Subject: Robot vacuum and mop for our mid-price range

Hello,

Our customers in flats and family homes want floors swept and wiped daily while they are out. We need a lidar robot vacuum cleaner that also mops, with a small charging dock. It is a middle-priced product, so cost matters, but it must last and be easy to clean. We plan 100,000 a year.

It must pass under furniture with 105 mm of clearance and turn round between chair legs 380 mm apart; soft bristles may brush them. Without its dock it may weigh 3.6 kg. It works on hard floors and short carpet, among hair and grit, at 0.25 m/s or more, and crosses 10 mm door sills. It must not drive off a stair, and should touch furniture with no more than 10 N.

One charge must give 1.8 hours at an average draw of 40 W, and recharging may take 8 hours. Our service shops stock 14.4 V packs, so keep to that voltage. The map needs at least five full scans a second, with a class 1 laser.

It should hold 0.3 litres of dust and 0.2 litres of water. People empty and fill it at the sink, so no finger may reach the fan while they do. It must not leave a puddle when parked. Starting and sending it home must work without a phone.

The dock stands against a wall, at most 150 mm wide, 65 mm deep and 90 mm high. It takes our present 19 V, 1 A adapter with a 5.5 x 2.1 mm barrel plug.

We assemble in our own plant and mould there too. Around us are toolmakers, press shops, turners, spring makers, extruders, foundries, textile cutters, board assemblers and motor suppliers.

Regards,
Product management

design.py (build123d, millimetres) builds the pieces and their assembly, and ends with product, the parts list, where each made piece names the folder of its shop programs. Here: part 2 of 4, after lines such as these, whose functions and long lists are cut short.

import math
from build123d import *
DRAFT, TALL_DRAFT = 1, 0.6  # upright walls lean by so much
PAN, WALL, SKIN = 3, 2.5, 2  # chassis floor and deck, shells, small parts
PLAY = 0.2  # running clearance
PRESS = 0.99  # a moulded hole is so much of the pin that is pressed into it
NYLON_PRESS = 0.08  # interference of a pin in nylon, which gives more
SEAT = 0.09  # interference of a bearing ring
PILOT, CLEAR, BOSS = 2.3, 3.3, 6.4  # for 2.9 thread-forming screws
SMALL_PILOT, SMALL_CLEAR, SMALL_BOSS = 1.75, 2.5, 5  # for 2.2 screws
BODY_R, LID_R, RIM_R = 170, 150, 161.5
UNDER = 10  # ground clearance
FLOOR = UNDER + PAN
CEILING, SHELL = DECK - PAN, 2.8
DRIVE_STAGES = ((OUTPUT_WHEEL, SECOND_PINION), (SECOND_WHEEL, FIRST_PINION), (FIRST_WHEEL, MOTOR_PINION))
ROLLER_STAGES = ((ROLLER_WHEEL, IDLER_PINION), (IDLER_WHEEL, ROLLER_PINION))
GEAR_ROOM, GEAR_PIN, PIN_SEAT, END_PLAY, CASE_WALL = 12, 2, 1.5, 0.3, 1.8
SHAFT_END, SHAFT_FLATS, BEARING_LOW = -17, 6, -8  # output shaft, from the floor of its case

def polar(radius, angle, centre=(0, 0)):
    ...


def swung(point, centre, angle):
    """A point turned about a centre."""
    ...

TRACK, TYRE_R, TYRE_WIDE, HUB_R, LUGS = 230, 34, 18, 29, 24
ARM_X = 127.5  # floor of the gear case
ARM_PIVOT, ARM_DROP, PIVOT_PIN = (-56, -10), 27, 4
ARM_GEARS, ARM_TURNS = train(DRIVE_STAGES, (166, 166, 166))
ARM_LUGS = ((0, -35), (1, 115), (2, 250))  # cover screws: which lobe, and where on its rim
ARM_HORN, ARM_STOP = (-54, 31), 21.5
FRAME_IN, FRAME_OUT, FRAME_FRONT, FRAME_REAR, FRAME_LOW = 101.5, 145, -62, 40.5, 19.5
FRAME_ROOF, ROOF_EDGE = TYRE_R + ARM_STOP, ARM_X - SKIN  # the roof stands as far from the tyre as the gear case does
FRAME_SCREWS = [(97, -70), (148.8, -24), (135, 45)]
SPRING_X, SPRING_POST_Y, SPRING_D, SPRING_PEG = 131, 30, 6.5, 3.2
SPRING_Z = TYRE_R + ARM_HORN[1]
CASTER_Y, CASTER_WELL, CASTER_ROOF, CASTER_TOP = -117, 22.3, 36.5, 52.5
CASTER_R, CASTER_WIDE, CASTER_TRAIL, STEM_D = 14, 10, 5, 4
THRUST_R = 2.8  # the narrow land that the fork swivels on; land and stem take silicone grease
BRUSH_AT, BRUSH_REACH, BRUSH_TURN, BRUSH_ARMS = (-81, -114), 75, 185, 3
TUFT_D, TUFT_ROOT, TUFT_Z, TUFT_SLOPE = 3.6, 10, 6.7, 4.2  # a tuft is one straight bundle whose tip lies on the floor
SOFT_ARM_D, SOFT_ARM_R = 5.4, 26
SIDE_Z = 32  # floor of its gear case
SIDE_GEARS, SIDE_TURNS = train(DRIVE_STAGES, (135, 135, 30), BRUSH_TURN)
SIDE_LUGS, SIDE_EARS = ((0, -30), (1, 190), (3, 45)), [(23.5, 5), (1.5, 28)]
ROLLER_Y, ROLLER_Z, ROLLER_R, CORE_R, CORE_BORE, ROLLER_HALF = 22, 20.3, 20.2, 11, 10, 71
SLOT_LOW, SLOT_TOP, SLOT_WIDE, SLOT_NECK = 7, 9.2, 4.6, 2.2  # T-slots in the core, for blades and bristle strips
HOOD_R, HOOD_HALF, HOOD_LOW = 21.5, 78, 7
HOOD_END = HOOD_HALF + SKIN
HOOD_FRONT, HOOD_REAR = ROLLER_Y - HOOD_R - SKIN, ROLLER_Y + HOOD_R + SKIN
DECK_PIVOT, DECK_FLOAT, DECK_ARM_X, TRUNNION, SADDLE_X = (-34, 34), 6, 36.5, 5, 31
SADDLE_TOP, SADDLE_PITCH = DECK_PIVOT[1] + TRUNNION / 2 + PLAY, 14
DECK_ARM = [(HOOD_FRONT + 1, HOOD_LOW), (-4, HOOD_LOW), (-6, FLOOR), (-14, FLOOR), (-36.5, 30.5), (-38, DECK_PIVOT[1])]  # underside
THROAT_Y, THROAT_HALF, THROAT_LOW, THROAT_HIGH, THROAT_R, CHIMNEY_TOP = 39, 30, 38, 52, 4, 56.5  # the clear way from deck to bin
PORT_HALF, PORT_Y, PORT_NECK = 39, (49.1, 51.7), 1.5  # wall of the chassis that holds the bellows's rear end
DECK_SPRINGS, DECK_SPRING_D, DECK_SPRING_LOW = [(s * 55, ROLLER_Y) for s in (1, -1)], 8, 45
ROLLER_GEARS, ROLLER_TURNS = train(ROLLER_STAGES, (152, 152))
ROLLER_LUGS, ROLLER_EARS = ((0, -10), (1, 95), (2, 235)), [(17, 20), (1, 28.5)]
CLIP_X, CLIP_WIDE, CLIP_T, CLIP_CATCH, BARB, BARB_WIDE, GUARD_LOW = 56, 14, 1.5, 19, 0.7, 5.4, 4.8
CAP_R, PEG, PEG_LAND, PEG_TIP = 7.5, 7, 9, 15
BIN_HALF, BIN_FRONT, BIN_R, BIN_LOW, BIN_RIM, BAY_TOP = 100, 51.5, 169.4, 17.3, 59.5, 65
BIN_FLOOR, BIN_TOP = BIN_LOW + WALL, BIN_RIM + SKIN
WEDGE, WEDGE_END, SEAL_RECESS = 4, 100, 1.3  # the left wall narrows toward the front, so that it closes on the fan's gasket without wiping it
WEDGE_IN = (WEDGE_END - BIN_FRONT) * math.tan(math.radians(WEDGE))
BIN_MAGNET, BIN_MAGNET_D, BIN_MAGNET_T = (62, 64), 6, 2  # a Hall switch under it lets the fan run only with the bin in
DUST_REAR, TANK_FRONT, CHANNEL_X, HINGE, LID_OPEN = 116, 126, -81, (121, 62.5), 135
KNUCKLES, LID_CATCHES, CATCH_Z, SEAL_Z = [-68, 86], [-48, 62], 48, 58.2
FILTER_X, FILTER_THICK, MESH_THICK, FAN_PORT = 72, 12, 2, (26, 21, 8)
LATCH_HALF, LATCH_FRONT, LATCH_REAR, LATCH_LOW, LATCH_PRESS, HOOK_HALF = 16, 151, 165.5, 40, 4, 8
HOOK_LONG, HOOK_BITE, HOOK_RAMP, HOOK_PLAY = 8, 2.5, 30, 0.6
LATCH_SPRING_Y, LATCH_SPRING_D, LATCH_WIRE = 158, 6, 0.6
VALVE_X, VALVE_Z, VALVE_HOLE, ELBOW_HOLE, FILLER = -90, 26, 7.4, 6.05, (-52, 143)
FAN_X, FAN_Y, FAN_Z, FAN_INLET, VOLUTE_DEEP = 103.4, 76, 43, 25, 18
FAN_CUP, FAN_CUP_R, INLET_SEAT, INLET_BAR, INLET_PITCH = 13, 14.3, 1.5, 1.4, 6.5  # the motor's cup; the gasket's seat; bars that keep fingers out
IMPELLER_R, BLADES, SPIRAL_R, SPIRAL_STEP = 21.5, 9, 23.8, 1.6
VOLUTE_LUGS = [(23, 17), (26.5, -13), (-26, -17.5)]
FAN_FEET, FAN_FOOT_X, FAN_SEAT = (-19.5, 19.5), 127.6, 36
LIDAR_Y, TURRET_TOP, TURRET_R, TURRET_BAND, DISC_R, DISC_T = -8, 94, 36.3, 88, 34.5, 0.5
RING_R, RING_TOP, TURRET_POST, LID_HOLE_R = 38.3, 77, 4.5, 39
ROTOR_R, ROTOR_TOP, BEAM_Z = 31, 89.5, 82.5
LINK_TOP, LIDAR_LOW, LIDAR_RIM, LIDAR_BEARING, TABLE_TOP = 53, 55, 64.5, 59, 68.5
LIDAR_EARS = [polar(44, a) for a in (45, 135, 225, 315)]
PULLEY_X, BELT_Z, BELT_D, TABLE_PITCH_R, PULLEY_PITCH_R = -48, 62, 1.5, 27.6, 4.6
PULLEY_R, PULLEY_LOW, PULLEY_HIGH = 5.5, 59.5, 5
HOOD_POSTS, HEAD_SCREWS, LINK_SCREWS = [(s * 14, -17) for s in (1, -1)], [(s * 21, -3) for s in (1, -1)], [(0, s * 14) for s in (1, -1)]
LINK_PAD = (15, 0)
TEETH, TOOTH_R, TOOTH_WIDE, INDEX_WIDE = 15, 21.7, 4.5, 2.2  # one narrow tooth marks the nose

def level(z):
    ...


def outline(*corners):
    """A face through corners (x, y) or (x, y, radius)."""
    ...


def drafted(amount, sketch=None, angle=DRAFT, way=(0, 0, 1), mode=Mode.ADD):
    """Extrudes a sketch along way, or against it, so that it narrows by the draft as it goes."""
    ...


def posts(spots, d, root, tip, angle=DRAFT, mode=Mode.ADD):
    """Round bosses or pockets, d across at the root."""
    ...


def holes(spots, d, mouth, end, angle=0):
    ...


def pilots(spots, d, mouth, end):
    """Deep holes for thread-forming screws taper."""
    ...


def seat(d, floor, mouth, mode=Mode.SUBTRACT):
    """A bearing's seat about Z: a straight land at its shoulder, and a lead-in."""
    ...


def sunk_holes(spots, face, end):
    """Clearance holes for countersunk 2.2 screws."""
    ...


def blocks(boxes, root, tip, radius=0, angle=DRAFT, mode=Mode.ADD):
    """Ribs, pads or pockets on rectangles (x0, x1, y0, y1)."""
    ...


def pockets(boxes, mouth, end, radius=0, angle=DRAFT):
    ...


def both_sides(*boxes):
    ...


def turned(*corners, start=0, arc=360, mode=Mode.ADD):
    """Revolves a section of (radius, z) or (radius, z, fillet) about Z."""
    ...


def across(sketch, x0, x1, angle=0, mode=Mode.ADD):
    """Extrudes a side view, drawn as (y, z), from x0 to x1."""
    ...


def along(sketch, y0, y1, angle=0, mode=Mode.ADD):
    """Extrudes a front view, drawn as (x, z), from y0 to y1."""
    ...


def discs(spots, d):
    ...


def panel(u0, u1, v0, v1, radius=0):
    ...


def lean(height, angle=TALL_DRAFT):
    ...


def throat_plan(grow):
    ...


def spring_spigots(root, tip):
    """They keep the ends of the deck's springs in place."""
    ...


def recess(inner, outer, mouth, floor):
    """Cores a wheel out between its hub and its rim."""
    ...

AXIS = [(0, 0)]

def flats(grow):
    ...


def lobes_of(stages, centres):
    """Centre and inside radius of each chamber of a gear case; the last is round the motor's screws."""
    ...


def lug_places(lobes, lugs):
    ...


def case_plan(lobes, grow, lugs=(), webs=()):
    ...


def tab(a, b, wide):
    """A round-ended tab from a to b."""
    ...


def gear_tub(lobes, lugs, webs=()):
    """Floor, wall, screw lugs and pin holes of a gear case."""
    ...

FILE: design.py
def gear_lid(lobes, lugs, webs=()):
    """A gear case's cover, with a lip that centres it and keeps the grease in."""
    drafted(SKIN, level(GEAR_ROOM) * case_plan(lobes, CASE_WALL, lugs, webs), 0)
    drafted(-0.8, level(GEAR_ROOM) * case_plan(lobes, -0.05), 0)
    drafted(-0.8, level(GEAR_ROOM) * case_plan(lobes, -1.1), 0, mode=Mode.SUBTRACT)
    sunk_holes(lug_places(lobes, lugs), GEAR_ROOM + SKIN, GEAR_ROOM)
    holes([centre for centre, _ in lobes[1:-1]], GEAR_PIN + 0.1, GEAR_ROOM, GEAR_ROOM + PIN_SEAT + 0.05)


def output_bearing_boss():
    posts(AXIS, 20.2, -SKIN, BEARING_LOW)
    seat(16 - SEAT, BEARING_LOW + 5, BEARING_LOW)
    holes(AXIS, 13.5, 0, BEARING_LOW + 5, 2)


def output_bush():
    posts(AXIS, 9.4, GEAR_ROOM, 9.5)
    holes(AXIS, 6 + PLAY, 9.5, GEAR_ROOM + SKIN)


def motor_screws(centre, angle, pitch):
    return [polar(s * pitch / 2, angle, centre) for s in (1, -1)]


def motor_holes(centre, angle, pitch, boss, screw, z):
    holes([centre], boss + 0.1, z, z + SKIN)
    holes(motor_screws(centre, angle, pitch), screw + 0.3, z, z + SKIN)


ARM_LOBES, SIDE_LOBES, ROLLER_LOBES = lobes_of(DRIVE_STAGES, ARM_GEARS), lobes_of(DRIVE_STAGES, SIDE_GEARS), lobes_of(ROLLER_STAGES, ROLLER_GEARS)
ARM_MOTOR_TURN, SIDE_MOTOR_TURN, ROLLER_MOTOR_TURN = 76, 163, 62


# ---- Wheel modules
def handed(side):
    """The right-hand piece is the left-hand one's mirror image."""
    if side < 0:
        mirror(about=Plane.YZ, mode=Mode.REPLACE)


def arm_webs():
    """The pivot's web with a heel that lands on the floor when the wheel drops."""
    heel = [swung((u, FLOOR - TYRE_R), ARM_PIVOT, ARM_DROP) for u in (-47, -36)]
    web = outline((ARM_PIVOT[0], ARM_PIVOT[1] - 4), *heel, ARM_GEARS[1], ARM_GEARS[3], (ARM_PIVOT[0] - 4, ARM_PIVOT[1]))
    return [web, discs([ARM_PIVOT], 10)]


ARM_INBOARD = FRAME_IN + WALL + 0.4 - ARM_X  # end of the pivot tube
ARM_LAND = ARM_INBOARD + 2.9  # so far it runs on the pin


def horn_window(side=1):
    """The core comes up through the horn to form the lip that keeps the spring on."""
    with BuildPart() as window:
        blocks([(ARM_HORN[0] - 3.8, ARM_HORN[0] - 1.4, ARM_HORN[1] - 1.6, ARM_HORN[1] + 1.6)], -SKIN, 7, angle=TALL_DRAFT)
        handed(side)
    return window.part


def make_arm_case(side):
    u, v = ARM_PIVOT
    toe = outline((u - 1.5, v - 2), (u, v - 8.5), (u + 2.5, v - 8.5), (u + 3, v - 2))
    with BuildPart() as case:
        for end in (ARM_GEARS[3], lug_places(ARM_LOBES, ARM_LUGS)[2]):  # two ribs take a kerb's side load from the case to the pivot
            drafted(GEAR_ROOM, tab(ARM_PIVOT, end, SKIN), TALL_DRAFT)
        gear_tub(ARM_LOBES, ARM_LUGS, arm_webs() + [toe, panel(ARM_HORN[0] - 5.2, ARM_HORN[0] + 6, ARM_GEARS[3][1], ARM_HORN[1] + 3.4, 2)])
        output_bearing_boss()
        motor_holes(ARM_GEARS[3], ARM_MOTOR_TURN, 17, 6.4, 2.5, -SKIN)
        blocks([(4, 10, 18.4, ARM_STOP)], -SKIN, 6, angle=TALL_DRAFT)  # bears on the frame's roof
        blocks([(ARM_HORN[0] - SPRING_PEG / 2, ARM_HORN[0] + SPRING_PEG / 2, ARM_HORN[1] - 1.6, ARM_HORN[1] + 1.6)], 0, 8.5, angle=TALL_DRAFT)
        blocks([(ARM_HORN[0] - 3, ARM_HORN[0], ARM_HORN[1] - 1.3, ARM_HORN[1] + 1.3)], 7, 8.5, angle=0)
        add(horn_window(), mode=Mode.SUBTRACT)
        posts([ARM_PIVOT], 9.2, 0, GEAR_ROOM, TALL_DRAFT)
        with BuildSketch(level(-SKIN)):  # pivot tube, with a toe for the drop switch
            with Locations(ARM_PIVOT):
                Circle(4.6)
            add(toe)
        drafted(ARM_INBOARD + SKIN, angle=TALL_DRAFT)
        holes([ARM_PIVOT], 5.4, GEAR_ROOM, ARM_LAND, TALL_DRAFT)
        holes([ARM_PIVOT], PIVOT_PIN + PLAY, ARM_INBOARD, ARM_LAND)
        handed(side)
    return case.part


def make_arm_cover(side):
    with BuildPart() as cover:
        gear_lid(ARM_LOBES, ARM_LUGS, arm_webs())
        output_bush()
        posts([ARM_PIVOT], 8, GEAR_ROOM + SKIN, GEAR_ROOM + SKIN + 0.7)
        holes([ARM_PIVOT], PIVOT_PIN + PLAY, GEAR_ROOM, GEAR_ROOM + 3)
        handed(side)
    return cover.part


def frame_room(side=1):
    with BuildPart() as room:
        blocks([(FRAME_IN + WALL, FRAME_OUT - WALL, FRAME_FRONT - 10, FRAME_REAR - WALL)], FRAME_LOW, FRAME_ROOF, angle=TALL_DRAFT)
        handed(side)
    return room.part


def hook_window(side=1):
    with BuildPart() as window:
        blocks([(ROOF_EDGE - 1, SPRING_X + 3.6, SPRING_POST_Y - 2, SPRING_POST_Y + 3.6)], FRAME_ROOF, SPRING_Z - SPRING_PEG / 2, angle=TALL_DRAFT)
        handed(side)
    return window.part


def make_wheel_frame(side):
    top, half = FRAME_ROOF + WALL, SPRING_PEG / 2
    with BuildPart() as frame:
        blocks([(FRAME_IN, FRAME_OUT, FRAME_FRONT, FRAME_REAR)], FRAME_LOW, top, angle=TALL_DRAFT)
        front, outer, rear = FRAME_SCREWS
        for root, end in (((FRAME_IN + 0.5, FRAME_FRONT + 2.5), front), ((FRAME_OUT - 2, outer[1]), outer), ((rear[0], FRAME_REAR - 2), rear)):
            drafted(WALL, level(FRAME_LOW) * tab(root, end, 7), 0)
        add(frame_room(), mode=Mode.SUBTRACT)
        holes(FRAME_SCREWS, CLEAR, FRAME_LOW, FRAME_LOW + WALL)
        # The roof stays only over the gear case's rear end; the motor swings over a notch in the inner wall
        pockets([(FRAME_IN + 2.8, FRAME_OUT - 2.8, FRAME_FRONT - 1, 2)], FRAME_ROOF, top, angle=0)
        pockets([(FRAME_IN + 2.8, ROOF_EDGE, FRAME_FRONT, FRAME_REAR - 2.8)], FRAME_ROOF, top, WALL, angle=0)
        across(outline((FRAME_FRONT - 1, 29.5), (-30, 29.5), (-20, top + 1), (FRAME_FRONT - 1, top + 1)), FRAME_IN - 1, FRAME_IN + 4, mode=Mode.SUBTRACT)
        blocks([(ROOF_EDGE, ARM_X - 0.2, 2.2, 20)], top, CEILING - 0.1, angle=TALL_DRAFT)  # a weight on the lid goes through this stud to the arm's stop
        # Hook for the spring, over a window for the core
        blocks([(SPRING_X + 3.4, SPRING_X + 6.6, SPRING_POST_Y - 6, SPRING_POST_Y + 5)], top, SPRING_Z + half, angle=TALL_DRAFT)
        blocks([(SPRING_X - 5, SPRING_X + 5, SPRING_POST_Y - half, SPRING_POST_Y + half), (SPRING_X - 5, SPRING_X - 3.5, SPRING_POST_Y, SPRING_POST_Y + 3)], SPRING_Z - half, SPRING_Z + half)
        add(hook_window(), mode=Mode.SUBTRACT)
        across(discs([(ARM_PIVOT[0], TYRE_R + ARM_PIVOT[1])], PIVOT_PIN * PRESS), FRAME_IN - 1, FRAME_OUT + 1, mode=Mode.SUBTRACT)
        handed(side)
    return frame.part


HUB_LOW = TRACK / 2 - TYRE_WIDE / 2 - ARM_X


def shaft_socket(low):
    """Takes the output shaft's flats; the screw's head lies in a recess."""
    drafted(SHAFT_END - BEARING_LOW, level(BEARING_LOW) * flats(0.05), TALL_DRAFT, mode=Mode.SUBTRACT)
    holes(AXIS, CLEAR, SHAFT_END, SHAFT_END - SKIN)
    holes(AXIS, 6.6, low, SHAFT_END - SKIN, DRAFT)


def rim_plan(stretch=0):
    """The hub's rim, with six keys that drive the tyre; the tyre is stretched over it."""
    with BuildSketch() as plan:
        Circle(HUB_R - stretch)
        with PolarLocations(HUB_R, 6):
            Rectangle(2, 2.4)
    return plan.sketch


def make_wheel_hub():
    with BuildPart() as hub:
        drafted(TYRE_WIDE, level(HUB_LOW) * rim_plan(), TALL_DRAFT)
        holes(AXIS, 2 * (HUB_R - WALL), HUB_LOW + TYRE_WIDE, HUB_LOW + WALL, TALL_DRAFT)
        posts(AXIS, 12, HUB_LOW + WALL, BEARING_LOW - 0.6)
        posts(AXIS, 10.4, BEARING_LOW - 0.6, BEARING_LOW)
        with BuildSketch(level(HUB_LOW + WALL)):
            with PolarLocations(HUB_R / 2 + 1.8, 6, 30):
                Rectangle(HUB_R - 6.4, 1.7)
        drafted(7)
        shaft_socket(HUB_LOW)
    return hub.part


def make_tyre():
    middle = HUB_LOW + TYRE_WIDE / 2
    with BuildPart() as tyre:
        for way, start in ((1, 0), (-1, 180 / LUGS)):  # two staggered rows of lugs
            with BuildSketch(level(middle)):
                with PolarLocations(TYRE_R - 2, LUGS, start):
                    Rectangle(5, 5.2)
                Circle(TYRE_R, mode=Mode.INTERSECT)
                Circle(TYRE_R - 2)
            drafted(way * TYRE_WIDE / 2, angle=TALL_DRAFT)
        drafted(TYRE_WIDE, level(HUB_LOW) * rim_plan(0.6), TALL_DRAFT, mode=Mode.SUBTRACT)
    return tyre.part


def make_spring(outer, wire, length):
    with BuildPart() as spring:
        with BuildSketch():
            Circle(outer / 2)
            Circle(outer / 2 - wire, mode=Mode.SUBTRACT)
        extrude(amount=length)
    return spring.part


# ---- Caster
FORK_LOW, FORK_ROOF = UNDER + 0.5, 2 * CASTER_R + 1.3  # only the wheel stands below the floor pan


def make_caster_fork():
    cup, cheek = CASTER_WELL - 0.8, CASTER_WIDE / 2 + 0.4
    with BuildPart() as fork:
        turned((0, FORK_ROOF), (cup - 2.1, FORK_ROOF, 2), (cup - 1.8, FORK_LOW), (cup, FORK_LOW), (cup - 0.3, FORK_ROOF + SKIN, 3.5), (4.6, FORK_ROOF + SKIN, 1), (4.4, CASTER_ROOF - 0.5), (THRUST_R, CASTER_ROOF), (0, CASTER_ROOF))
        blocks(both_sides((cheek, cheek + 2.8, -1, CASTER_TRAIL + 4.5)), FORK_ROOF, FORK_LOW, angle=TALL_DRAFT)
        holes(AXIS, STEM_D - NYLON_PRESS, CASTER_ROOF, FORK_ROOF)
        across(discs([(CASTER_TRAIL, CASTER_R)], GEAR_PIN - NYLON_PRESS), -cheek - 3, cheek + 3, mode=Mode.SUBTRACT)
        for side in (1, -1):
            across(discs([(CASTER_TRAIL, CASTER_R)], 3), side * 12, side * CASTER_WELL, mode=Mode.SUBTRACT)
    return fork.part


def make_caster_wheel():
    half = CASTER_WIDE / 2
    with BuildPart() as wheel:
        turned((1.1, -half), (CASTER_R - 0.6, -half, 1.2), (CASTER_R, 0, 12), (CASTER_R - 0.6, half, 1.2), (1.1, half))
        for way in (1, -1):
            recess(2.7, CASTER_R - 2.6, way * half, way * 1.1)
    return wheel.part


STEM_LONG, STEM_HEAD, STEM_HEAD_HIGH = 23, 7, 1.6
STEM_PROFILE = [(0, -STEM_LONG), (STEM_D / 2 - 0.4, -STEM_LONG), (STEM_D / 2, -STEM_LONG + 0.7), (STEM_D / 2, 0), (STEM_HEAD / 2, 0), (STEM_HEAD / 2, STEM_HEAD_HIGH - 0.4), (STEM_HEAD / 2 - 0.4, STEM_HEAD_HIGH), (0, STEM_HEAD_HIGH)]


def make_caster_stem():
    with BuildPart() as stem:
        turned(*STEM_PROFILE)
    return stem.part


# ---- Side brush
def make_side_case():
    """The wheel's gear train, folded to fit beside the battery"""
    with BuildPart() as case:
        gear_tub(SIDE_LOBES, SIDE_LUGS, [tab((0, 0), ear, 7) for ear in SIDE_EARS])
        output_bearing_boss()
        holes(SIDE_EARS, CLEAR, -SKIN, 0)
    return case.part


def make_side_cover():
    """Carries the side brush's motor"""
    with BuildPart() as cover:
        gear_lid(SIDE_LOBES, SIDE_LUGS)
        output_bush()
        motor_holes(SIDE_GEARS[3], SIDE_MOTOR_TURN, 17, 6.4, 2, GEAR_ROOM)
    return cover.part


def tuft_plane(arm):
    """The axis of an arm's tuft, on the brush's hub."""
    return Rot(Z=360 * arm / BRUSH_ARMS) * Pos(TUFT_ROOT, 0, TUFT_Z - SIDE_Z) * Rot(Y=90 + TUFT_SLOPE)


def make_brush_hub():
    """Moulded in TPU over the roots of the three tufts: its short arms give way at a sill"""
    low, radius = TUFT_Z - SIDE_Z, SOFT_ARM_D / 2
    with BuildPart() as hub:
        posts(AXIS, 2 * TUFT_ROOT - 1, low, low + 2.9, 3)
        posts(AXIS, 12, low + 2.9, BEARING_LOW - 0.6)
        posts(AXIS, 10.4, BEARING_LOW - 0.6, BEARING_LOW)
        for arm in range(BRUSH_ARMS):
            with Locations(tuft_plane(arm)):
                Cylinder(radius, SOFT_ARM_R - TUFT_ROOT, align=(Align.CENTER, Align.CENTER, Align.MIN))
                Cone(1, radius, 5, align=(Align.CENTER, Align.CENTER, Align.MAX))
                Cylinder(TUFT_D / 2, SOFT_ARM_R, align=(Align.CENTER, Align.CENTER, Align.MIN), mode=Mode.SUBTRACT)
        shaft_socket(low)
    return hub.part


def make_tuft():
    with BuildPart() as tuft:
        Cylinder(TUFT_D / 2, BRUSH_REACH - TUFT_ROOT, align=(Align.CENTER, Align.CENTER, Align.MIN))
    return tuft.part


# ---- Roller deck
def hood_section(radius, low):
    flare = lean(ROLLER_Z + radius - low, DRAFT)
    return outline((ROLLER_Y - radius - flare + 0.4, low), (ROLLER_Y - radius + 0.4, ROLLER_Z + radius, radius - 0.5), (ROLLER_Y + radius - 0.4, ROLLER_Z + radius, radius - 0.5), (ROLLER_Y + radius + flare - 0.4, low))


def end_notch(radius):
    """A seat for a round boss in the hood's end wall, open below."""
    return outline((ROLLER_Y - radius - 0.3, HOOD_LOW), (ROLLER_Y - radius + 0.05, ROLLER_Z + radius, radius - 0.1), (ROLLER_Y + radius - 0.05, ROLLER_Z + radius, radius - 0.1), (ROLLER_Y + radius + 0.3, HOOD_LOW))


DECK_EARS = [(ROLLER_Y + u, ROLLER_Z + v) for u, v in ROLLER_EARS]
CASE_BOSS_R, THROAT_Z = 12.5, (THROAT_LOW + THROAT_HIGH) / 2


def make_roller_deck():
    y, z = DECK_PIVOT
    with BuildPart() as deck:
        across(hood_section(HOOD_R + SKIN, HOOD_LOW), -HOOD_END, HOOD_END + 2)
        blocks([(HOOD_END - 9, HOOD_END + 2, u - 2.3, u + 2.3) for u, _ in DECK_EARS[:1]], ROLLER_Z + 5, DECK_EARS[0][1] + 2.4, angle=TALL_DRAFT)
        blocks([(HOOD_END - 9, HOOD_END + 2, u - 2.2, u + 2.2) for u, _ in DECK_EARS[1:]], ROLLER_Z + HOOD_R, DECK_EARS[1][1] + 2.4, angle=TALL_DRAFT)
        blocks([(-HOOD_END, HOOD_END + 5, -50, 60)], HOOD_LOW, 60, angle=TALL_DRAFT, mode=Mode.INTERSECT)
        pockets([(HOOD_END, HOOD_END + 9, -50, 60)], HOOD_LOW, 60, angle=0)
        with BuildPart():  # chimney that leads the dirt up to the bin
            across(outline((25, ROLLER_Z), (25, 42), (32, CHIMNEY_TOP, 3), (THROAT_Y + 2, CHIMNEY_TOP), (THROAT_Y + 2, ROLLER_Z)), -45, 45)
            blocks([(-THROAT_HALF - 9, THROAT_HALF + 9, 20, THROAT_Y + lean(THROAT_Z - ROLLER_Z))], ROLLER_Z, CHIMNEY_TOP, angle=TALL_DRAFT, mode=Mode.INTERSECT)
        with BuildPart():  # arms with the trunnions that the deck floats on
            across(outline(*DECK_ARM, (y - 3, z + 4, 3), (12, z + 4), (12, ROLLER_Z)), -45, 45)
            blocks(both_sides((DECK_ARM_X - 1.8, DECK_ARM_X + 1.8, -45, 20)), HOOD_LOW, z + 5, angle=TALL_DRAFT, mode=Mode.INTERSECT)
        for side in (1, -1):
            across(discs([DECK_PIVOT], TRUNNION), side * DECK_ARM_X, side * (SADDLE_X - 2.5))
        posts(DECK_SPRINGS, DECK_SPRING_D + 1.5, ROLLER_Z + HOOD_R - 1, DECK_SPRING_LOW)
        spring_spigots(DECK_SPRING_LOW, DECK_SPRING_LOW + 4)
        # Catches for the guard's clips
        blocks([(s * CLIP_X - 7, s * CLIP_X + 7, u - 1.2, u + 1.2) for s in (1, -1) for u in (HOOD_FRONT, HOOD_REAR)], HOOD_LOW, CLIP_CATCH, angle=TALL_DRAFT)
        with BuildPart(mode=Mode.SUBTRACT):
            across(hood_section(HOOD_R, HOOD_LOW), -HOOD_HALF, HOOD_HALF)
            blocks([(-HOOD_HALF, HOOD_HALF, -50, 60)], HOOD_LOW, 60, angle=TALL_DRAFT, mode=Mode.INTERSECT)
        with BuildPart(mode=Mode.SUBTRACT):
            across(outline((26.8, ROLLER_Z), (27.1, 41.5), (33.2, CHIMNEY_TOP - SKIN, 1), (THROAT_Y, CHIMNEY_TOP - SKIN), (THROAT_Y, ROLLER_Z)), -45, 45)
            blocks([(-THROAT_HALF - 7, THROAT_HALF + 7, 20, THROAT_Y - SKIN + lean(THROAT_Z - ROLLER_Z))], ROLLER_Z, CHIMNEY_TOP, angle=TALL_DRAFT, mode=Mode.INTERSECT)
        along(throat_plan(1), THROAT_Y - 3, THROAT_Y + 1, mode=Mode.SUBTRACT)
        across(end_notch(CASE_BOSS_R + 0.1), HOOD_HALF - 1, HOOD_END + 1, mode=Mode.SUBTRACT)
        across(end_notch(CAP_R + 0.1), -HOOD_HALF + 1, -HOOD_END - 1, mode=Mode.SUBTRACT)
        across(discs(DECK_EARS, SMALL_PILOT), HOOD_END, HOOD_END - 7, mode=Mode.SUBTRACT)
    return deck.part


# The bellows's section, as (outward from the clear way, rearward from the deck's throat): a groove for the deck, two folds, a groove for the chassis, a lip that follows the bin through its latch's play
BELLOWS = [(0, -3.2), (1.7, -3.2), (1.7, -2.15), (1, -2.15), (1, 0.15), (3.8, 2), (3.8, 2.6), (1.1, 4.5), (3.8, 6.4), (3.8, 7), (1.1, 8.9), (1.1, 9.3), (3, 9.3), (3, 10.3), (PORT_NECK, 10.3),
           (PORT_NECK, 12.5), (2.6, 12.5), (2.6, 13.1), (1.2, 13.1), (3.5, 14.55), (3.2, 15.05), (0, 13.1), (0, 8.9), (3, 6.7), (0, 4.7), (0, 4.3), (3, 2.3), (0, 0.3)]


def make_bellows():
    """Joins the floating deck to the fixed port that the bin seals on."""
    with BuildPart() as bellows:
        with BuildSketch(Plane.YZ):
            add(outline(*[(THROAT_Y + y, THROAT_HIGH + out) for out, y in BELLOWS]))
        sweep(path=(Plane.XZ.offset(-THROAT_Y) * throat_plan(0)).wire())
    return bellows.part


def make_pivot_cap():
    with BuildPart() as cap:
        with BuildSketch():
            SlotCenterToCenter(SADDLE_PITCH, 6.6, rotation=90)
            with GridLocations(0, SADDLE_PITCH, 1, 2):
                Circle(CLEAR / 2, mode=Mode.SUBTRACT)
        extrude(amount=SKIN)
    return cap.part


def make_roller_case():
    with BuildPart() as case:
        gear_tub(ROLLER_LOBES, ROLLER_LUGS, [tab((-4, 4), ear, 6.4) for ear in ROLLER_EARS])
        posts(AXIS, 2 * CASE_BOSS_R, -SKIN, -6.2)
        seat(21 - SEAT, -5, 0)
        holes(AXIS, 18.5, -5, -6.2)
        holes(ROLLER_EARS, SMALL_CLEAR, -SKIN, 0)
        motor_holes(ROLLER_GEARS[2], ROLLER_MOTOR_TURN, 16, 10, 2.5, -SKIN)
    return case.part


def make_roller_cover():
    with BuildPart() as cover:
        gear_lid(ROLLER_LOBES, ROLLER_LUGS)
    return cover.part


def core_section():
    with BuildSketch() as section:
        Circle(CORE_R)
        Circle(CORE_BORE / 2, mode=Mode.SUBTRACT)
        with PolarLocations(0, 4):
            add(panel(SLOT_LOW, SLOT_TOP, -SLOT_WIDE / 2, SLOT_WIDE / 2) + panel(SLOT_LOW, CORE_R + 1, -SLOT_NECK / 2, SLOT_NECK / 2), mode=Mode.SUBTRACT)
    return section.sketch


def make_roller_core():
    """Blades and bristle strips slide into its four T-slots, and the two ends shut them in."""
    with BuildPart() as core:
        extrude(core_section(), ROLLER_HALF, both=True)
    return core.part


def roller_plug():
    """A flange that keeps hair from the bearing, on a spigot for the core."""
    posts(AXIS, 29, 0, SKIN, 0)
    posts(AXIS, CORE_BORE - 0.04, 0, -10, TALL_DRAFT)
    holes(AXIS, CORE_BORE - 3.8, -10, 0, DRAFT)


def make_roller_drive_end():
    """The peg drives by a straight land inside the gear's socket; its nose is tapered, so that the roller swings out."""
    nose = PEG / 2 - lean(PEG_LAND - SKIN) - 0.02
    with BuildPart() as end:
        roller_plug()
        blocks([(-PEG / 2, PEG / 2, -PEG / 2, PEG / 2)], SKIN, PEG_LAND, 1.2, TALL_DRAFT)
        posts(AXIS, 2 * nose, PEG_LAND, PEG_TIP, 13)
        holes(AXIS, 3, 0, PEG_LAND + 3, 2)
    return end.part


IDLE_SEAT, IDLE_FLANGE = HOOD_HALF - ROLLER_HALF - 0.5, 0.1  # the cap's flange runs 0.2 from the hood's end wall


def make_roller_idle_end():
    with BuildPart() as end:
        roller_plug()
        posts(AXIS, 6.8, SKIN, IDLE_SEAT)
        posts(AXIS, 5 + SEAT, IDLE_SEAT, IDLE_SEAT + 5, 0)
        holes(AXIS, 2.2, 0, IDLE_SEAT + 3, DRAFT)
    return end.part


def make_idle_cap():
    """Holds the 685 bearing; its square foot stands on the guard."""
    foot = HOOD_LOW - ROLLER_Z
    with BuildPart() as cap:
        posts(AXIS, 22, IDLE_FLANGE, -1.8, 0)
        drafted(4, level(IDLE_FLANGE) * outline((-CAP_R + 0.1, foot), (-CAP_R + 0.1, CAP_R, CAP_R - 0.2), (CAP_R - 0.1, CAP_R, CAP_R - 0.2), (CAP_R - 0.1, foot)))
        posts(AXIS, 2 * CAP_R - 0.6, 4.1, 6.5)
        pockets([(-CAP_R + 1.8, CAP_R - 1.8, foot + 1.6, -CAP_R - 0.4)], 4.1, 1.5, 0.5)
        seat(11 - SEAT, 5, -1.8)
        holes(AXIS, 8.6, 5, 5.5, 10)
    return cap.part


def roller_strip(tip, reach):
    """The corners of a fin on a foot that fits the core's T-slot."""
    half = [(SLOT_LOW + 0.05, SLOT_WIDE / 2 - 0.1), (SLOT_TOP - 0.05, SLOT_WIDE / 2 - 0.1), (SLOT_TOP - 0.05, SLOT_NECK / 2 - 0.1), (CORE_R, SLOT_NECK / 2 - 0.1), (reach, tip / 2)]
    return [(x, -y) for x, y in half] + half[::-1]


STRIP_HALF, BLADE = ROLLER_HALF - 0.1, roller_strip(0.9, ROLLER_R - 0.3)


def make_roller_blade():
    with BuildPart() as blade:
        extrude(outline(*BLADE), STRIP_HALF, both=True)
    return blade.part


def make_bristle_row():
    """Tufts that lean into a chevron. The bristles are 1 longer than drawn, and the floor bends them"""
    count, sweep_angle, root = 24, 14, CORE_R + 0.3
    with BuildPart() as row:
        extrude(outline(*roller_strip(3, CORE_R + 1.5)), STRIP_HALF, both=True)
        with Locations([Pos(root, 0, 2 * t * STRIP_HALF) * Rot(Z=sweep_angle * (4 * abs(t) - 1)) * Rot(Y=90) for t in ((k + 0.5) / count - 0.5 for k in range(count))]):
            Cone(0.8, 2.3, ROLLER_R - root - 0.2, align=(Align.CENTER, Align.CENTER, Align.MIN))
    return row.part


CLIPS = [(s * CLIP_X, y, way) for s in (1, -1) for y, way in ((HOOD_FRONT - 1.3, -1), (HOOD_REAR + 1.3, 1))]  # inner face, and the way out
GUARD_MOUTH = (ROLLER_Y - 16, ROLLER_Y + 17.5)


def clip_windows():
    """Under each barb the core comes up through the guard."""
    with BuildPart() as windows:
        blocks([(x - BARB_WIDE / 2 - 0.3, x + BARB_WIDE / 2 + 0.3, y + way * 0.35, y - way * 1.8) for x, y, way in CLIPS], GUARD_LOW, CLIP_CATCH + 0.9, angle=TALL_DRAFT)
    return windows.part

def make_roller_guard():
    """Its barbs have ramps both ways: a pull under its free end takes it off."""
    catch = CLIP_CATCH + 0.1
    with BuildPart() as guard:
        blocks([(-HOOD_END - 4, HOOD_END - 0.3, HOOD_FRONT - 5, HOOD_REAR + 3.4)], GUARD_LOW, HOOD_LOW, 2, 0)
        pockets([(-PORT_HALF - 1, PORT_HALF + 1, HOOD_REAR + 0.4, HOOD_REAR + 9)], GUARD_LOW, HOOD_LOW, 2, 0)  # swings past the chassis's port
        across(outline((HOOD_FRONT - 5, GUARD_LOW), (HOOD_FRONT - 2.5, GUARD_LOW), (HOOD_FRONT - 5, HOOD_LOW - 0.6)), -HOOD_END - 4, HOOD_END, mode=Mode.SUBTRACT)  # rides up a rug's edge
        blocks([(x - CLIP_WIDE / 2, x + CLIP_WIDE / 2, y, y + way * CLIP_T) for x, y, way in CLIPS], HOOD_LOW, catch + 3.6, angle=TALL_DRAFT)
        add(clip_windows(), mode=Mode.SUBTRACT)
        for x, y, way in CLIPS:
            root, tip = y + way * 0.8, y - way * (BARB + 0.2)
            across(outline((root, catch - 1), (tip, catch + 0.7), (tip, catch + 1.2), (root, catch + 3.6)), x - BARB_WIDE / 2, x + BARB_WIDE / 2)
        blocks(both_sides(*[(HOOD_HALF - 2.4, HOOD_HALF - PLAY, y - 1.5, y + 1.5) for y in (ROLLER_Y - 18, ROLLER_Y + 18)]), HOOD_LOW, HOOD_LOW + 3, angle=5)  # centre it in the hood
        blocks([(-ROLLER_HALF, ROLLER_HALF, GUARD_MOUTH[1], GUARD_MOUTH[1] + 1.6)], GUARD_LOW, 2.6)  # backs the scraper
        pockets([(-ROLLER_HALF - 4, ROLLER_HALF + 4, *GUARD_MOUTH)], GUARD_LOW, HOOD_LOW, 1)
    return guard.part


def make_sheet(long, wide, thick, radius, window=None):
    """Scraper, flap and gaskets: cut from sheet, with a window (long, wide, radius) if they have one."""
    with BuildPart() as sheet:
        with BuildSketch():
            Circle(radius) if 2 * radius == long else RectangleRounded(long, wide, radius)
            if window:
                Circle(window[2], mode=Mode.SUBTRACT) if 2 * window[2] == window[0] else RectangleRounded(*window, mode=Mode.SUBTRACT)
        extrude(amount=thick)
    return sheet.part


SCRAPER, FLAP = (2 * ROLLER_HALF, 6.6, 1, 1), (2 * THROAT_HALF + 6, 22, 0.5, 2)
FAN_GASKET = (38, 29, 5, 13.5, FAN_PORT)  # soft open-cell polyurethane, 5 kPa as it is squeezed


# ---- Fan
def spiral_plan(grow):
    """Four tangent arcs that widen clockwise from the tongue, and the outlet chamber over the last."""
    s, r = SPIRAL_STEP / 2, [SPIRAL_R + k * SPIRAL_STEP + grow for k in range(4)]
    centres, front, inner = [(s, s), (s, -s), (-s, -s), (-s, s)], -s - r[3], -19.4 + grow
    tongue = math.degrees(math.acos((inner - s) / r[0]))
    with BuildSketch() as plan:
        with BuildLine():
            for centre, radius, start, end in zip(centres, r, (tongue, 90, 0, -90), (90, 0, -90, -180)):
                CenterArc(centre, radius, start, end - start)
            Polyline((front, s), (front, s + r[0]), (inner, s + r[0]), polar(r[0], tongue, centres[0]))
        make_face()
    return plan.sketch


def volute_plan():
    with BuildSketch() as plan:
        add(spiral_plan(CASE_WALL))
        add(discs(VOLUTE_LUGS, SMALL_BOSS + 0.6))
    return plan.sketch


GASKET_SEAT = Pos(Z=-INLET_SEAT) * Rot(Y=-WEDGE)


def make_volute():
    """The gasket's seat leans as the bin's wall does. Three bars leave gaps of 5 in the inlet."""
    long, high, _, radius, (_, port_high, port_radius) = FAN_GASKET
    with BuildPart() as volute:
        drafted(VOLUTE_DEEP, volute_plan(), TALL_DRAFT)
        drafted(SKIN - VOLUTE_DEEP, level(VOLUTE_DEEP) * spiral_plan(0.1), TALL_DRAFT, mode=Mode.SUBTRACT)
        with BuildPart():
            blocks([(-long / 2 - 0.2, long / 2 + 0.2, -high / 2 - 0.1, high / 2 + 0.1)], 0, -2 * INLET_SEAT, radius)
            split(bisect_by=Plane(GASKET_SEAT))
        with BuildSketch(level(-2 * INLET_SEAT)):
            RectangleRounded(FAN_INLET + 0.6, port_high, port_radius + 1)
            with GridLocations(INLET_PITCH, 0, 3, 1):
                Rectangle(INLET_BAR, high, mode=Mode.SUBTRACT)
        drafted(2 * INLET_SEAT + SKIN, mode=Mode.SUBTRACT)
        pilots(VOLUTE_LUGS, SMALL_PILOT, VOLUTE_DEEP, SKIN)
    return volute.part


FAN_PLATE_TOP, FAN_FOOT_V, GROMMET_FLANGE = VOLUTE_DEEP + SKIN, FAN_SEAT + 1.5 - FAN_Z, 1.5


def make_fan_plate():
    """Closes the volute, carries the motor in a cup that the scroll runs round, and stands on two rubber grommets."""
    slot = FAN_FOOT_X - FAN_X
    with BuildPart() as plate:
        drafted(SKIN, level(VOLUTE_DEEP) * volute_plan(), 0)
        posts(AXIS, 2 * (FAN_CUP_R + SKIN), VOLUTE_DEEP, FAN_CUP)
        holes(AXIS, 2 * FAN_CUP_R, FAN_PLATE_TOP, FAN_CUP + SKIN, DRAFT)
        pockets([(-29.2, -19.4, -1, 24.4)], FAN_PLATE_TOP, VOLUTE_DEEP, 2)  # outlet: the air washes the motor on its way to the grille
        blocks([(u - 5, u + 5, FAN_FOOT_V - 0.05, FAN_FOOT_V + SKIN + 0.1) for u in FAN_FEET], FAN_PLATE_TOP, slot + 4.5, angle=TALL_DRAFT)
        for u in FAN_FEET:
            along(outline((u - 2.6, slot + 5), (u - 2.5, slot - 2.5, 2.4), (u + 2.5, slot - 2.5, 2.4), (u + 2.6, slot + 5)), FAN_FOOT_V - 1, FAN_FOOT_V + 3, mode=Mode.SUBTRACT)
        holes(AXIS, 6.5, FAN_CUP, FAN_CUP + SKIN)
        sunk_holes(motor_screws((0, 0), 90, 17), FAN_CUP, FAN_CUP + SKIN)
        holes(VOLUTE_LUGS, SMALL_CLEAR, VOLUTE_DEEP, FAN_PLATE_TOP)
    return plate.part


def make_impeller():
    back = FAN_CUP - 2.4
    with BuildPart() as impeller:
        posts(AXIS, 2 * IMPELLER_R, back, back + 1.6, 0)
        with BuildSketch() as blade:  # swept back from a clockwise turn
            with BuildLine():
                ThreePointArc(polar(10.5, 0), polar(15, 25), polar(IMPELLER_R - 0.2, 52))
                ThreePointArc(polar(11.6, -3.5), polar(16.1, 22), polar(IMPELLER_R - 0.2, 46))
                Line(polar(10.5, 0), polar(11.6, -3.5))
                Line(polar(IMPELLER_R - 0.2, 52), polar(IMPELLER_R - 0.2, 46))
            make_face()
        for k in range(BLADES):
            drafted(SKIN + 0.6 - back, level(back) * Rot(Z=360 * k / BLADES) * blade.sketch, TALL_DRAFT)
        posts(AXIS, 8, back, 5, 8)
        holes(AXIS, 3 * PRESS, 5, back + 1.6)
    return impeller.part


def make_grommet():
    """The screw bears on a steel sleeve in its bore; sleeve and rubber are one shape here"""
    high = SKIN + 2 * GROMMET_FLANGE
    with BuildPart() as grommet:
        turned((1.5, 0), (4, 0), (4, GROMMET_FLANGE), (2.45, GROMMET_FLANGE), (2.45, high - GROMMET_FLANGE), (4, high - GROMMET_FLANGE), (4, high), (1.5, high))
    return grommet.part


# ---- Lidar
def pear(big, small):
    """The outline round the turntable and the motor's pulley."""
    touch = 180 - math.degrees(math.acos((big - small) / -PULLEY_X))
    with BuildLine() as line:
        ThreePointArc(polar(big, -touch), (big, 0), polar(big, touch))
        Line(polar(big, touch), polar(small, touch, (PULLEY_X, 0)))
        ThreePointArc(polar(small, touch, (PULLEY_X, 0)), (PULLEY_X - small, 0), polar(small, -touch, (PULLEY_X, 0)))
        Line(polar(small, -touch, (PULLEY_X, 0)), polar(big, -touch))
    return line.wire()


def lidar_ears():
    with BuildSketch() as ears:
        for x, y in LIDAR_EARS:
            add(tab((0.7 * x, 0.7 * y), (x, y), 7))
            with Locations((x, y)):
                Circle(SMALL_CLEAR / 2, mode=Mode.SUBTRACT)
    return ears.sketch


def make_lidar_base():
    """The dish under the deck, with the bearing's hub and a toothed ring for the angle"""
    floor, ears = LIDAR_LOW + SKIN, LIDAR_RIM - SKIN
    with BuildPart() as base:
        drafted(SKIN, level(ears) * Face(pear(33.6, 14.6)), 0)
        drafted(LIDAR_LOW - ears, level(ears) * Face(pear(33.6, 14.6)))
        drafted(SKIN, level(ears) * lidar_ears(), 0)
        drafted(floor - LIDAR_RIM, level(LIDAR_RIM) * Face(pear(31.6, 12.6)), mode=Mode.SUBTRACT)
        posts(AXIS, 23.4, floor, LIDAR_BEARING)
        seat(20 + SEAT, LIDAR_BEARING, LIDAR_BEARING + 7, Mode.ADD)
        holes(AXIS, 16.4, LIDAR_LOW, LIDAR_BEARING + 7, DRAFT)
        with BuildSketch(level(floor)):
            for k, place in enumerate(PolarLocations(TOOTH_R, TEETH, 270).local_locations):
                with Locations(place):
                    Rectangle(1.3, TOOTH_WIDE if k else INDEX_WIDE)
        drafted(5.5)
        posts(LINK_SCREWS, 5.6, floor, LIDAR_BEARING - 0.6)
        posts(LINK_SCREWS, 5.6, LIDAR_LOW, LINK_TOP)
        posts([LINK_PAD], 3.2, LIDAR_LOW, LINK_TOP)
        holes(LINK_SCREWS, SMALL_PILOT, LINK_TOP, LIDAR_BEARING)
        motor_holes((PULLEY_X, 0), 90, 17, 6.4, 2, LIDAR_LOW)
    return base.part


GROOVE_HALF, HEAD_SEAT = 1.5, 71


def make_turntable():
    """Turns on the bearing's outer ring, with the belt in a groove round its rim"""
    root, rim, under = TABLE_PITCH_R - BELT_D / 2, ROTOR_R - 2, TABLE_TOP - SKIN
    with BuildPart() as table:
        turned((4.6, TABLE_TOP), (rim - 0.1, TABLE_TOP), (rim, BELT_Z + GROOVE_HALF), (root, BELT_Z + 0.6), (root, BELT_Z - 0.6), (rim, BELT_Z - GROOVE_HALF), (rim, BELT_Z - 2.6), (25.1, BELT_Z - 2.6), (24.95, under),
               (18.1, under), (17.95, LIDAR_BEARING + 0.3), (14.8, LIDAR_BEARING + 0.3), (14.8, under), (4.6, under))
        seat(32 - SEAT, LIDAR_BEARING + 7, LIDAR_BEARING)
        posts(HOOD_POSTS, SMALL_BOSS + 0.6, TABLE_TOP, ROTOR_TOP - SKIN)
        posts(HEAD_SCREWS, SMALL_BOSS, TABLE_TOP, HEAD_SEAT)
        pilots(HOOD_POSTS, SMALL_PILOT, ROTOR_TOP - SKIN, TABLE_TOP + 9)
        holes(HOOD_POSTS, 2.8, under, TABLE_TOP + 9, DRAFT)
        holes(HEAD_SCREWS, SMALL_PILOT, HEAD_SEAT, under)
        pockets([(-2.2, 2.2, -24.7, -18.4)], under, TABLE_TOP, angle=0)  # for the head's light barrier
    return table.part


def make_rotor_hood():
    low = LIDAR_RIM + 0.5
    with BuildPart() as hood:
        turned((0, ROTOR_TOP), (ROTOR_R - 0.4, ROTOR_TOP, 2), (ROTOR_R, low), (ROTOR_R - 1.8, low), (ROTOR_R - 2.2, ROTOR_TOP - SKIN, 0.5), (0, ROTOR_TOP - SKIN))
        along(panel(-15, 15, BEAM_Z - 4.2, BEAM_Z + 4.2, 4), ROTOR_R + 1, 22, TALL_DRAFT, Mode.SUBTRACT)  # the beam's window
        sunk_holes(HOOD_POSTS, ROTOR_TOP, ROTOR_TOP - SKIN)
    return hood.part


def turret_windows():
    """All that is open between the four posts."""
    with BuildPart() as windows:
        posts(AXIS, 2 * (TURRET_R + 0.05 + lean(TURRET_BAND - LIDAR_RIM, DRAFT)), LIDAR_RIM, TURRET_BAND)
        for box in ((-50, 50, -TURRET_POST / 2, TURRET_POST / 2), (-TURRET_POST / 2, TURRET_POST / 2, -50, 50)):
            pockets([box], TURRET_BAND, LIDAR_RIM)
    return windows.part


def make_turret_cap():
    cone = lambda z: TURRET_R + lean(TURRET_BAND - z, DRAFT)
    with BuildPart() as cap:
        drafted(SKIN, level(LIDAR_RIM) * lidar_ears(), 0)
        holes(AXIS, 2 * TURRET_R + 1.6, LIDAR_RIM, LIDAR_RIM + SKIN)
        turned((0, TURRET_TOP - DISC_T), (DISC_R + 0.1, TURRET_TOP - DISC_T), (DISC_R + 0.1, TURRET_TOP), (cone(TURRET_TOP), TURRET_TOP, 0.8), (cone(RING_TOP), RING_TOP), (RING_R - 0.2, RING_TOP, 0.6),
               (RING_R, LIDAR_RIM), (cone(LIDAR_RIM) - 2.6, LIDAR_RIM), (cone(TURRET_TOP) - 2.6, TURRET_TOP - 2.5, 1), (0, TURRET_TOP - 2.5))
        add(turret_windows(), mode=Mode.SUBTRACT)
        with BuildPart():  # each post has a foot that runs out onto the ring, and a rib behind it that takes a knock from low furniture
            turned((cone(RING_TOP) - 1, RING_TOP), (RING_R - 0.8, RING_TOP), (cone(RING_TOP + 4) - 0.1, RING_TOP + 4), (cone(RING_TOP) - 1, RING_TOP + 4))
            turned((ROTOR_R + 1.6, LIDAR_RIM), (cone(LIDAR_RIM) - 2, LIDAR_RIM), (cone(TURRET_TOP) - 2, TURRET_TOP - 2), (ROTOR_R + 1.2, TURRET_TOP - 2))
            rib = TURRET_POST / 2 - 0.1
            blocks([(-50, 50, -rib, rib), (-rib, rib, -50, 50)], TURRET_TOP - 2, LIDAR_RIM, angle=DRAFT, mode=Mode.INTERSECT)
    return cap.part


def make_cap_disc():
    with BuildPart() as disc:
        with BuildSketch():
            Circle(DISC_R)
        extrude(amount=DISC_T)
    return disc.part


PULLEY_BORE, PULLEY_ROOT = 2.03, PULLEY_PITCH_R - BELT_D / 2


def make_pulley():
    """Bonded on the lidar motor's 2 mm shaft"""
    with BuildPart() as pulley:
        Cylinder(PULLEY_R, PULLEY_HIGH, align=(Align.CENTER, Align.CENTER, Align.MIN))
        chamfer(pulley.edges().filter_by(GeomType.CIRCLE), 0.2)
        middle = PULLEY_HIGH / 2
        turned((PULLEY_R, middle - GROOVE_HALF), (PULLEY_ROOT, middle - BELT_D / 2), (PULLEY_ROOT, middle + BELT_D / 2), (PULLEY_R, middle + GROOVE_HALF), mode=Mode.SUBTRACT)
        holes(AXIS, PULLEY_BORE, 0, PULLEY_HIGH)
    return pulley.part


def make_belt():
    """Drawn as it lies, stretched by 8 percent."""
    path = pear(TABLE_PITCH_R, PULLEY_PITCH_R)
    with BuildPart() as belt:
        with BuildSketch(Plane(path @ 0, z_dir=path % 0)):
            Circle(BELT_D / 2)
        sweep(path=path)
    return belt.part


def make_ranging_head():
    """Bought: laser, lens and line sensor on their board, with a light barrier that reads the toothed ring."""
    with BuildPart() as head:
        drafted(1.2, level(HEAD_SEAT) * outline((-24.5, -7), (-8, -7), (-4, -25), (4, -25), (8, -7), (24.5, -7), (24.5, 10), (17, 22), (-17, 22), (-24.5, 10)), 0)
        blocks([(-16, 16, 4, 21)], HEAD_SEAT + 1.2, BEAM_Z + 4.6, 1.5, 0)
        along(discs([(-9, BEAM_Z)], 8), 21, 24.5)
        along(discs([(10, BEAM_Z)], 6), 21, 24)
        blocks([(-1.8, 1.8, -24.4, -23), (-1.8, 1.8, -20.4, -18.8)], HEAD_SEAT, BELT_Z - 2, angle=0)
        holes(HEAD_SCREWS, SMALL_CLEAR, HEAD_SEAT, HEAD_SEAT + 1.2)
    return head.part


def make_link_board():
    """Bought: the fixed coil that feeds the head, and the receiver for its light signal, on one board."""
    with BuildPart() as link:
        posts(AXIS, 35, LINK_TOP, LINK_TOP - 1.2, 0)
        posts(AXIS, 15.6, LINK_TOP, BELT_Z, 0)
        holes(AXIS, 6, BELT_Z, LIDAR_LOW + 2)
        blocks([(-11, -3, -15, -10.5)], LINK_TOP - 1.2, LINK_TOP - 4.6, angle=0)
        holes(LINK_SCREWS, SMALL_CLEAR, LINK_TOP, LINK_TOP - 1.2)
    return link.part


# ---- Bin and tank
def bin_plan(inset):
    half, radius = BIN_HALF - inset, BIN_R - inset
    rear = math.sqrt(radius**2 - half**2)
    with BuildSketch() as plan:
        with BuildLine():
            Polyline((-half, rear), (-half, BIN_FRONT + inset), (half - WEDGE_IN + lean(inset, WEDGE), BIN_FRONT + inset), (half, WEDGE_END), (half, rear))
            ThreePointArc((half, rear), (0, radius), (-half, rear))
        make_face()
        fillet([v for v in plan.vertices() if abs(v.Y - WEDGE_END) > 1], 5 - inset)
    return plan.sketch


def bin_room(inset, *boxes, without=None):
    """The part of the bin's plan that lies in the boxes (x0, x1, y0, y1)."""
    with BuildSketch() as room:
        add([panel(*box) for box in boxes])
        if without:
            add(panel(*without), mode=Mode.SUBTRACT)
        add(bin_plan(inset), mode=Mode.INTERSECT)
    return room.sketch


def tank_plan(inset):
    housing = LATCH_HALF + 0.4 + SKIN + inset
    return bin_room(WALL + inset, (-120, 120, TANK_FRONT + inset, 180), (-120, CHANNEL_X - 1.5 - inset, 40, 180), without=(-housing, housing, LATCH_FRONT - 0.4 - SKIN - inset, 190))


def finger_opening():
    """Its sill stands above the pressed latch's floor, so that a fingertip hooks behind it and pulls the bin out."""
    sill = LATCH_LOW + SKIN + 1
    with BuildPart() as opening:
        along(outline((-13, BIN_RIM + 1), (-12.5, sill, 4), (12.5, sill, 4), (13, BIN_RIM + 1)), LATCH_REAR - 1, BODY_R)
    return opening.part


def seal_rebate():
    """The dust chamber's rim lies lower, under the lid's gasket; the lid lands on the two beads."""
    with BuildPart() as rebate:
        with BuildSketch(level(BIN_RIM)):
            add(panel(CHANNEL_X + 0.1, BIN_HALF + 1, BIN_FRONT - 1.5, DUST_REAR + WALL + 0.1))
            add([panel(x - 6.5, x + 6.5, 40, BIN_FRONT + 0.1) for x in LID_CATCHES], mode=Mode.SUBTRACT)
        drafted(SEAL_Z - BIN_RIM)
    return rebate.part


def make_bin():
    """Dust chamber with the filter on its left, and the water tank behind it and down its right side."""
    deep, front = BIN_FLOOR - BIN_RIM, BIN_FRONT + WALL
    with BuildPart() as tub:
        drafted(BIN_LOW - BIN_RIM, level(BIN_RIM) * bin_plan(0), TALL_DRAFT)
        dust, gap = bin_room(WALL, (CHANNEL_X + 2.2, 120, 40, DUST_REAR)), bin_room(WALL, (CHANNEL_X + 1, 120, DUST_REAR + WALL, TANK_FRONT - WALL))
        for room in (dust, gap, tank_plan(0), bin_room(WALL, (-LATCH_HALF - 0.4, LATCH_HALF + 0.4, LATCH_FRONT - 0.4, 180))):
            drafted(deep, level(BIN_RIM) * room, TALL_DRAFT, mode=Mode.SUBTRACT)
        guides = (FILTER_X - MESH_THICK - 1.2, FILTER_X + FILTER_THICK + 1.2)
        blocks([(x - 1.1, x + 1.1, y0, y1) for x in guides for y0, y1 in ((front - 1, front + 3.5), (DUST_REAR - 3.5, DUST_REAR + 1))], BIN_FLOOR, BIN_RIM, angle=TALL_DRAFT)
        posts([(0, LATCH_SPRING_Y)], LATCH_SPRING_D + 3.8, BIN_FLOOR, LATCH_LOW - LATCH_PRESS)
        holes([(0, LATCH_SPRING_Y)], LATCH_SPRING_D + 0.9, LATCH_LOW - LATCH_PRESS, BIN_FLOOR, TALL_DRAFT)
        blocks([(x - 7, x + 7, BIN_FRONT - 0.9, BIN_FRONT + 1) for x in LID_CATCHES], BIN_RIM, CATCH_Z, angle=TALL_DRAFT)
        add(seal_rebate(), mode=Mode.SUBTRACT)
        add(finger_opening(), mode=Mode.SUBTRACT)
        along(discs([(VALVE_X, VALVE_Z)], VALVE_HOLE + 1.8), BIN_FRONT - 1, BIN_FRONT + 1.15, mode=Mode.SUBTRACT)  # for the valve's outer lip
        along(throat_plan(0.5), BIN_FRONT - 1, front + 1, mode=Mode.SUBTRACT)
        along(throat_plan(4.5), BIN_FRONT - 1, BIN_FRONT + 0.15 + SEAL_RECESS, mode=Mode.SUBTRACT)  # for the bellows's lip
        posts([BIN_MAGNET], BIN_MAGNET_D + 4, BIN_FLOOR, BIN_FLOOR + 1.5)
        holes([BIN_MAGNET], BIN_MAGNET_D + 0.1, BIN_LOW, BIN_LOW + BIN_MAGNET_T + PLAY)
        along(discs([(VALVE_X, VALVE_Z)], VALVE_HOLE), BIN_FRONT - 1, front + 1, mode=Mode.SUBTRACT)
        long, high, radius = FAN_PORT
        across(panel(FAN_Y - long / 2, FAN_Y + long / 2, FAN_Z - high / 2, FAN_Z + high / 2, radius), BIN_HALF + 1, BIN_HALF - 7, mode=Mode.SUBTRACT)
    return tub.part


def knuckles(spans, front, rear):
    y, z = HINGE
    with BuildPart() as knuckle:
        across(outline((front, BIN_RIM), (y - 2, z + 2, 1.9), (y + 2, z + 2, 1.9), (rear, BIN_RIM)), -BIN_HALF, BIN_HALF)
        blocks([(x0, x1, y - 9, y + 9) for x0, x1 in spans], BIN_RIM, z + 3, mode=Mode.INTERSECT)
    return knuckle.part


TAB_Y = BIN_FRONT - 3  # front of the lid's two catches
LID_GASKET = [(CHANNEL_X + 0.3, BIN_FRONT + 0.3, 1), (BIN_HALF - WEDGE_IN - 0.2, BIN_FRONT + 0.3, 4.8), (BIN_HALF - 0.2, WEDGE_END, 0), (BIN_HALF - 0.2, DUST_REAR + 2.3, 1), (CHANNEL_X + 0.3, DUST_REAR + 2.3, 1)]
LID_GASKET_WINDOWS = [[(x0, BIN_FRONT + 5, 2), (x1, BIN_FRONT + 5, 2), (x1, DUST_REAR - 2.5, 2), (x0, DUST_REAR - 2.5, 2)]
                      for x0, x1 in ((CHANNEL_X + 5, FILTER_X + 3), (FILTER_X + FILTER_THICK - 3, BIN_HALF - 8))]


def catch_windows():
    """Over each barb the cavity comes down through the lid."""
    with BuildPart() as windows:
        blocks([(x - 4.4, x + 4.4, TAB_Y + 1.15, BIN_FRONT + 0.1) for x in LID_CATCHES], BIN_TOP, CATCH_Z - 0.15, angle=TALL_DRAFT)
    return windows.part


def make_lid_gasket():
    """Seals the rim of the dust chamber and the top of the filter."""
    with BuildPart() as gasket:
        with BuildSketch():
            add(outline(*LID_GASKET))
            add([outline(*window) for window in LID_GASKET_WINDOWS], mode=Mode.SUBTRACT)
        extrude(amount=2)
    return gasket.part


def make_dust_lid():
    y, z = HINGE
    with BuildPart() as lid:
        drafted(SKIN, level(BIN_RIM) * bin_room(0, (CHANNEL_X + 0.2, 120, 40, y - 0.6)), 0)
        pockets([(x + s * 3, x + s * 7.3, y - 2.7, y) for x in KNUCKLES for s in (1, -1)], BIN_RIM, BIN_TOP, angle=0)
        add(knuckles([(x - 3, x + 3) for x in KNUCKLES], y - 2.6, y + 2.1))
        across(discs([HINGE], 1.5 + PLAY), -BIN_HALF, BIN_HALF, mode=Mode.SUBTRACT)
        blocks([(CHANNEL_X + 2, BIN_HALF - 6, BIN_FRONT + 2, BIN_FRONT + 3.6)], BIN_TOP, BIN_TOP + 2.8)  # keeps the front edge flat on the gasket
        blocks([(x - 6.5, x + 6.5, TAB_Y, BIN_FRONT + 1) for x in LID_CATCHES], BIN_RIM, BIN_TOP, angle=0)
        blocks([(x - 6.5, x + 6.5, TAB_Y, TAB_Y + 1.4) for x in LID_CATCHES], BIN_RIM, CATCH_Z - 4, angle=TALL_DRAFT)
        add(catch_windows(), mode=Mode.SUBTRACT)
        for x in LID_CATCHES:
            across(outline((TAB_Y + 1, CATCH_Z - 0.15), (BIN_FRONT - 0.2, CATCH_Z - 0.15), (BIN_FRONT - 0.2, CATCH_Z - 0.6), (TAB_Y + 1, CATCH_Z - 3.4)), x - 4, x + 4)
    return lid.part


def make_tank_lid():
    y, z = HINGE
    with BuildPart() as lid:
        drafted(SKIN, level(BIN_RIM) * bin_room(0, (-120, 120, y + 0.6, 180), (-120, CHANNEL_X - 0.1, 40, 180)), 0)
        drafted(-1, level(BIN_RIM) * tank_plan(0.1), 0)  # tongue for the weld
        drafted(-1, level(BIN_RIM) * tank_plan(1.3), 0, mode=Mode.SUBTRACT)
        with BuildSketch(level(BIN_TOP)):  # rim that closes the gap under the top cover
            add(bin_room(0, (-120, 120, 139, 180)))
            Circle(BIN_R - SKIN, mode=Mode.SUBTRACT)
        drafted(BAY_TOP - 0.5 - BIN_TOP, angle=2)
        pockets([(x - 3.2, x + 3.2, y, y + 2.4) for x in KNUCKLES], BIN_RIM, BIN_TOP, angle=0)
        add(knuckles([(x + s * 3.2, x + s * 7) for x in KNUCKLES for s in (1, -1)], y - 2.1, y + 2.6))
        across(discs([HINGE], 1.5 * PRESS), -BIN_HALF, BIN_HALF, mode=Mode.SUBTRACT)
        blocks([(x - 5, x + 5, y + 0.6, y + 2.6) for x in (-30, 50)], BIN_TOP, z + 2, angle=2)  # the open dust lid leans on these
        pockets([(-HOOK_HALF - PLAY, HOOK_HALF + PLAY, LATCH_REAR - HOOK_LONG - PLAY, LATCH_REAR + PLAY)], BIN_RIM, BIN_TOP, angle=0)
        holes([FILLER], 12, BIN_RIM, BIN_TOP)
    return lid.part


def make_latch():
    """A finger cup: pressed down, its hook leaves the top cover."""
    hook, crest = BAY_TOP + HOOK_BITE, LATCH_REAR - 1
    with BuildPart() as latch:
        for x in (1.5 - HOOK_HALF, 0, HOOK_HALF - 1.5):  # three fins
            along(panel(x - 1.5, x + 1.5, BIN_RIM - 1, hook), LATCH_REAR, LATCH_REAR - HOOK_LONG, DRAFT)
        across(outline(polar(-10, HOOK_RAMP, (crest, hook)), (crest, hook), (crest, hook + 1), (crest - 10, hook + 1)), -10, 10, mode=Mode.SUBTRACT)
        along(panel(-LATCH_HALF, LATCH_HALF, LATCH_LOW, BIN_RIM, 2), LATCH_REAR, LATCH_FRONT, TALL_DRAFT)
        along(panel(-LATCH_HALF + SKIN, LATCH_HALF - SKIN, LATCH_LOW + SKIN, BIN_RIM - SKIN, 1), LATCH_REAR, LATCH_FRONT + SKIN, TALL_DRAFT, Mode.SUBTRACT)
    return latch.part


PLUG_TAB = [(7, 0), (10, 0), (15, 1.7), (17, 1.7)]  # underside: its end is turned up for a fingernail


def make_filler_plug():
    with BuildPart() as plug:
        turned((0, 0), (4.2, 0), (4.3, -3.6), (5.6, -3.6), (6.4, -2.4), (6.15, -2.05), (6.15, 0), (8.5, 0), (8.5, 1.8, 0.8), (0, 1.8))
        along(outline(*PLUG_TAB, *[(x, z + 1.2) for x, z in reversed(PLUG_TAB)]), -4, 4)
        holes(AXIS, 0.6, 0, 1.8)  # lets air in as the pump draws; too fine to drip
    return plug.part
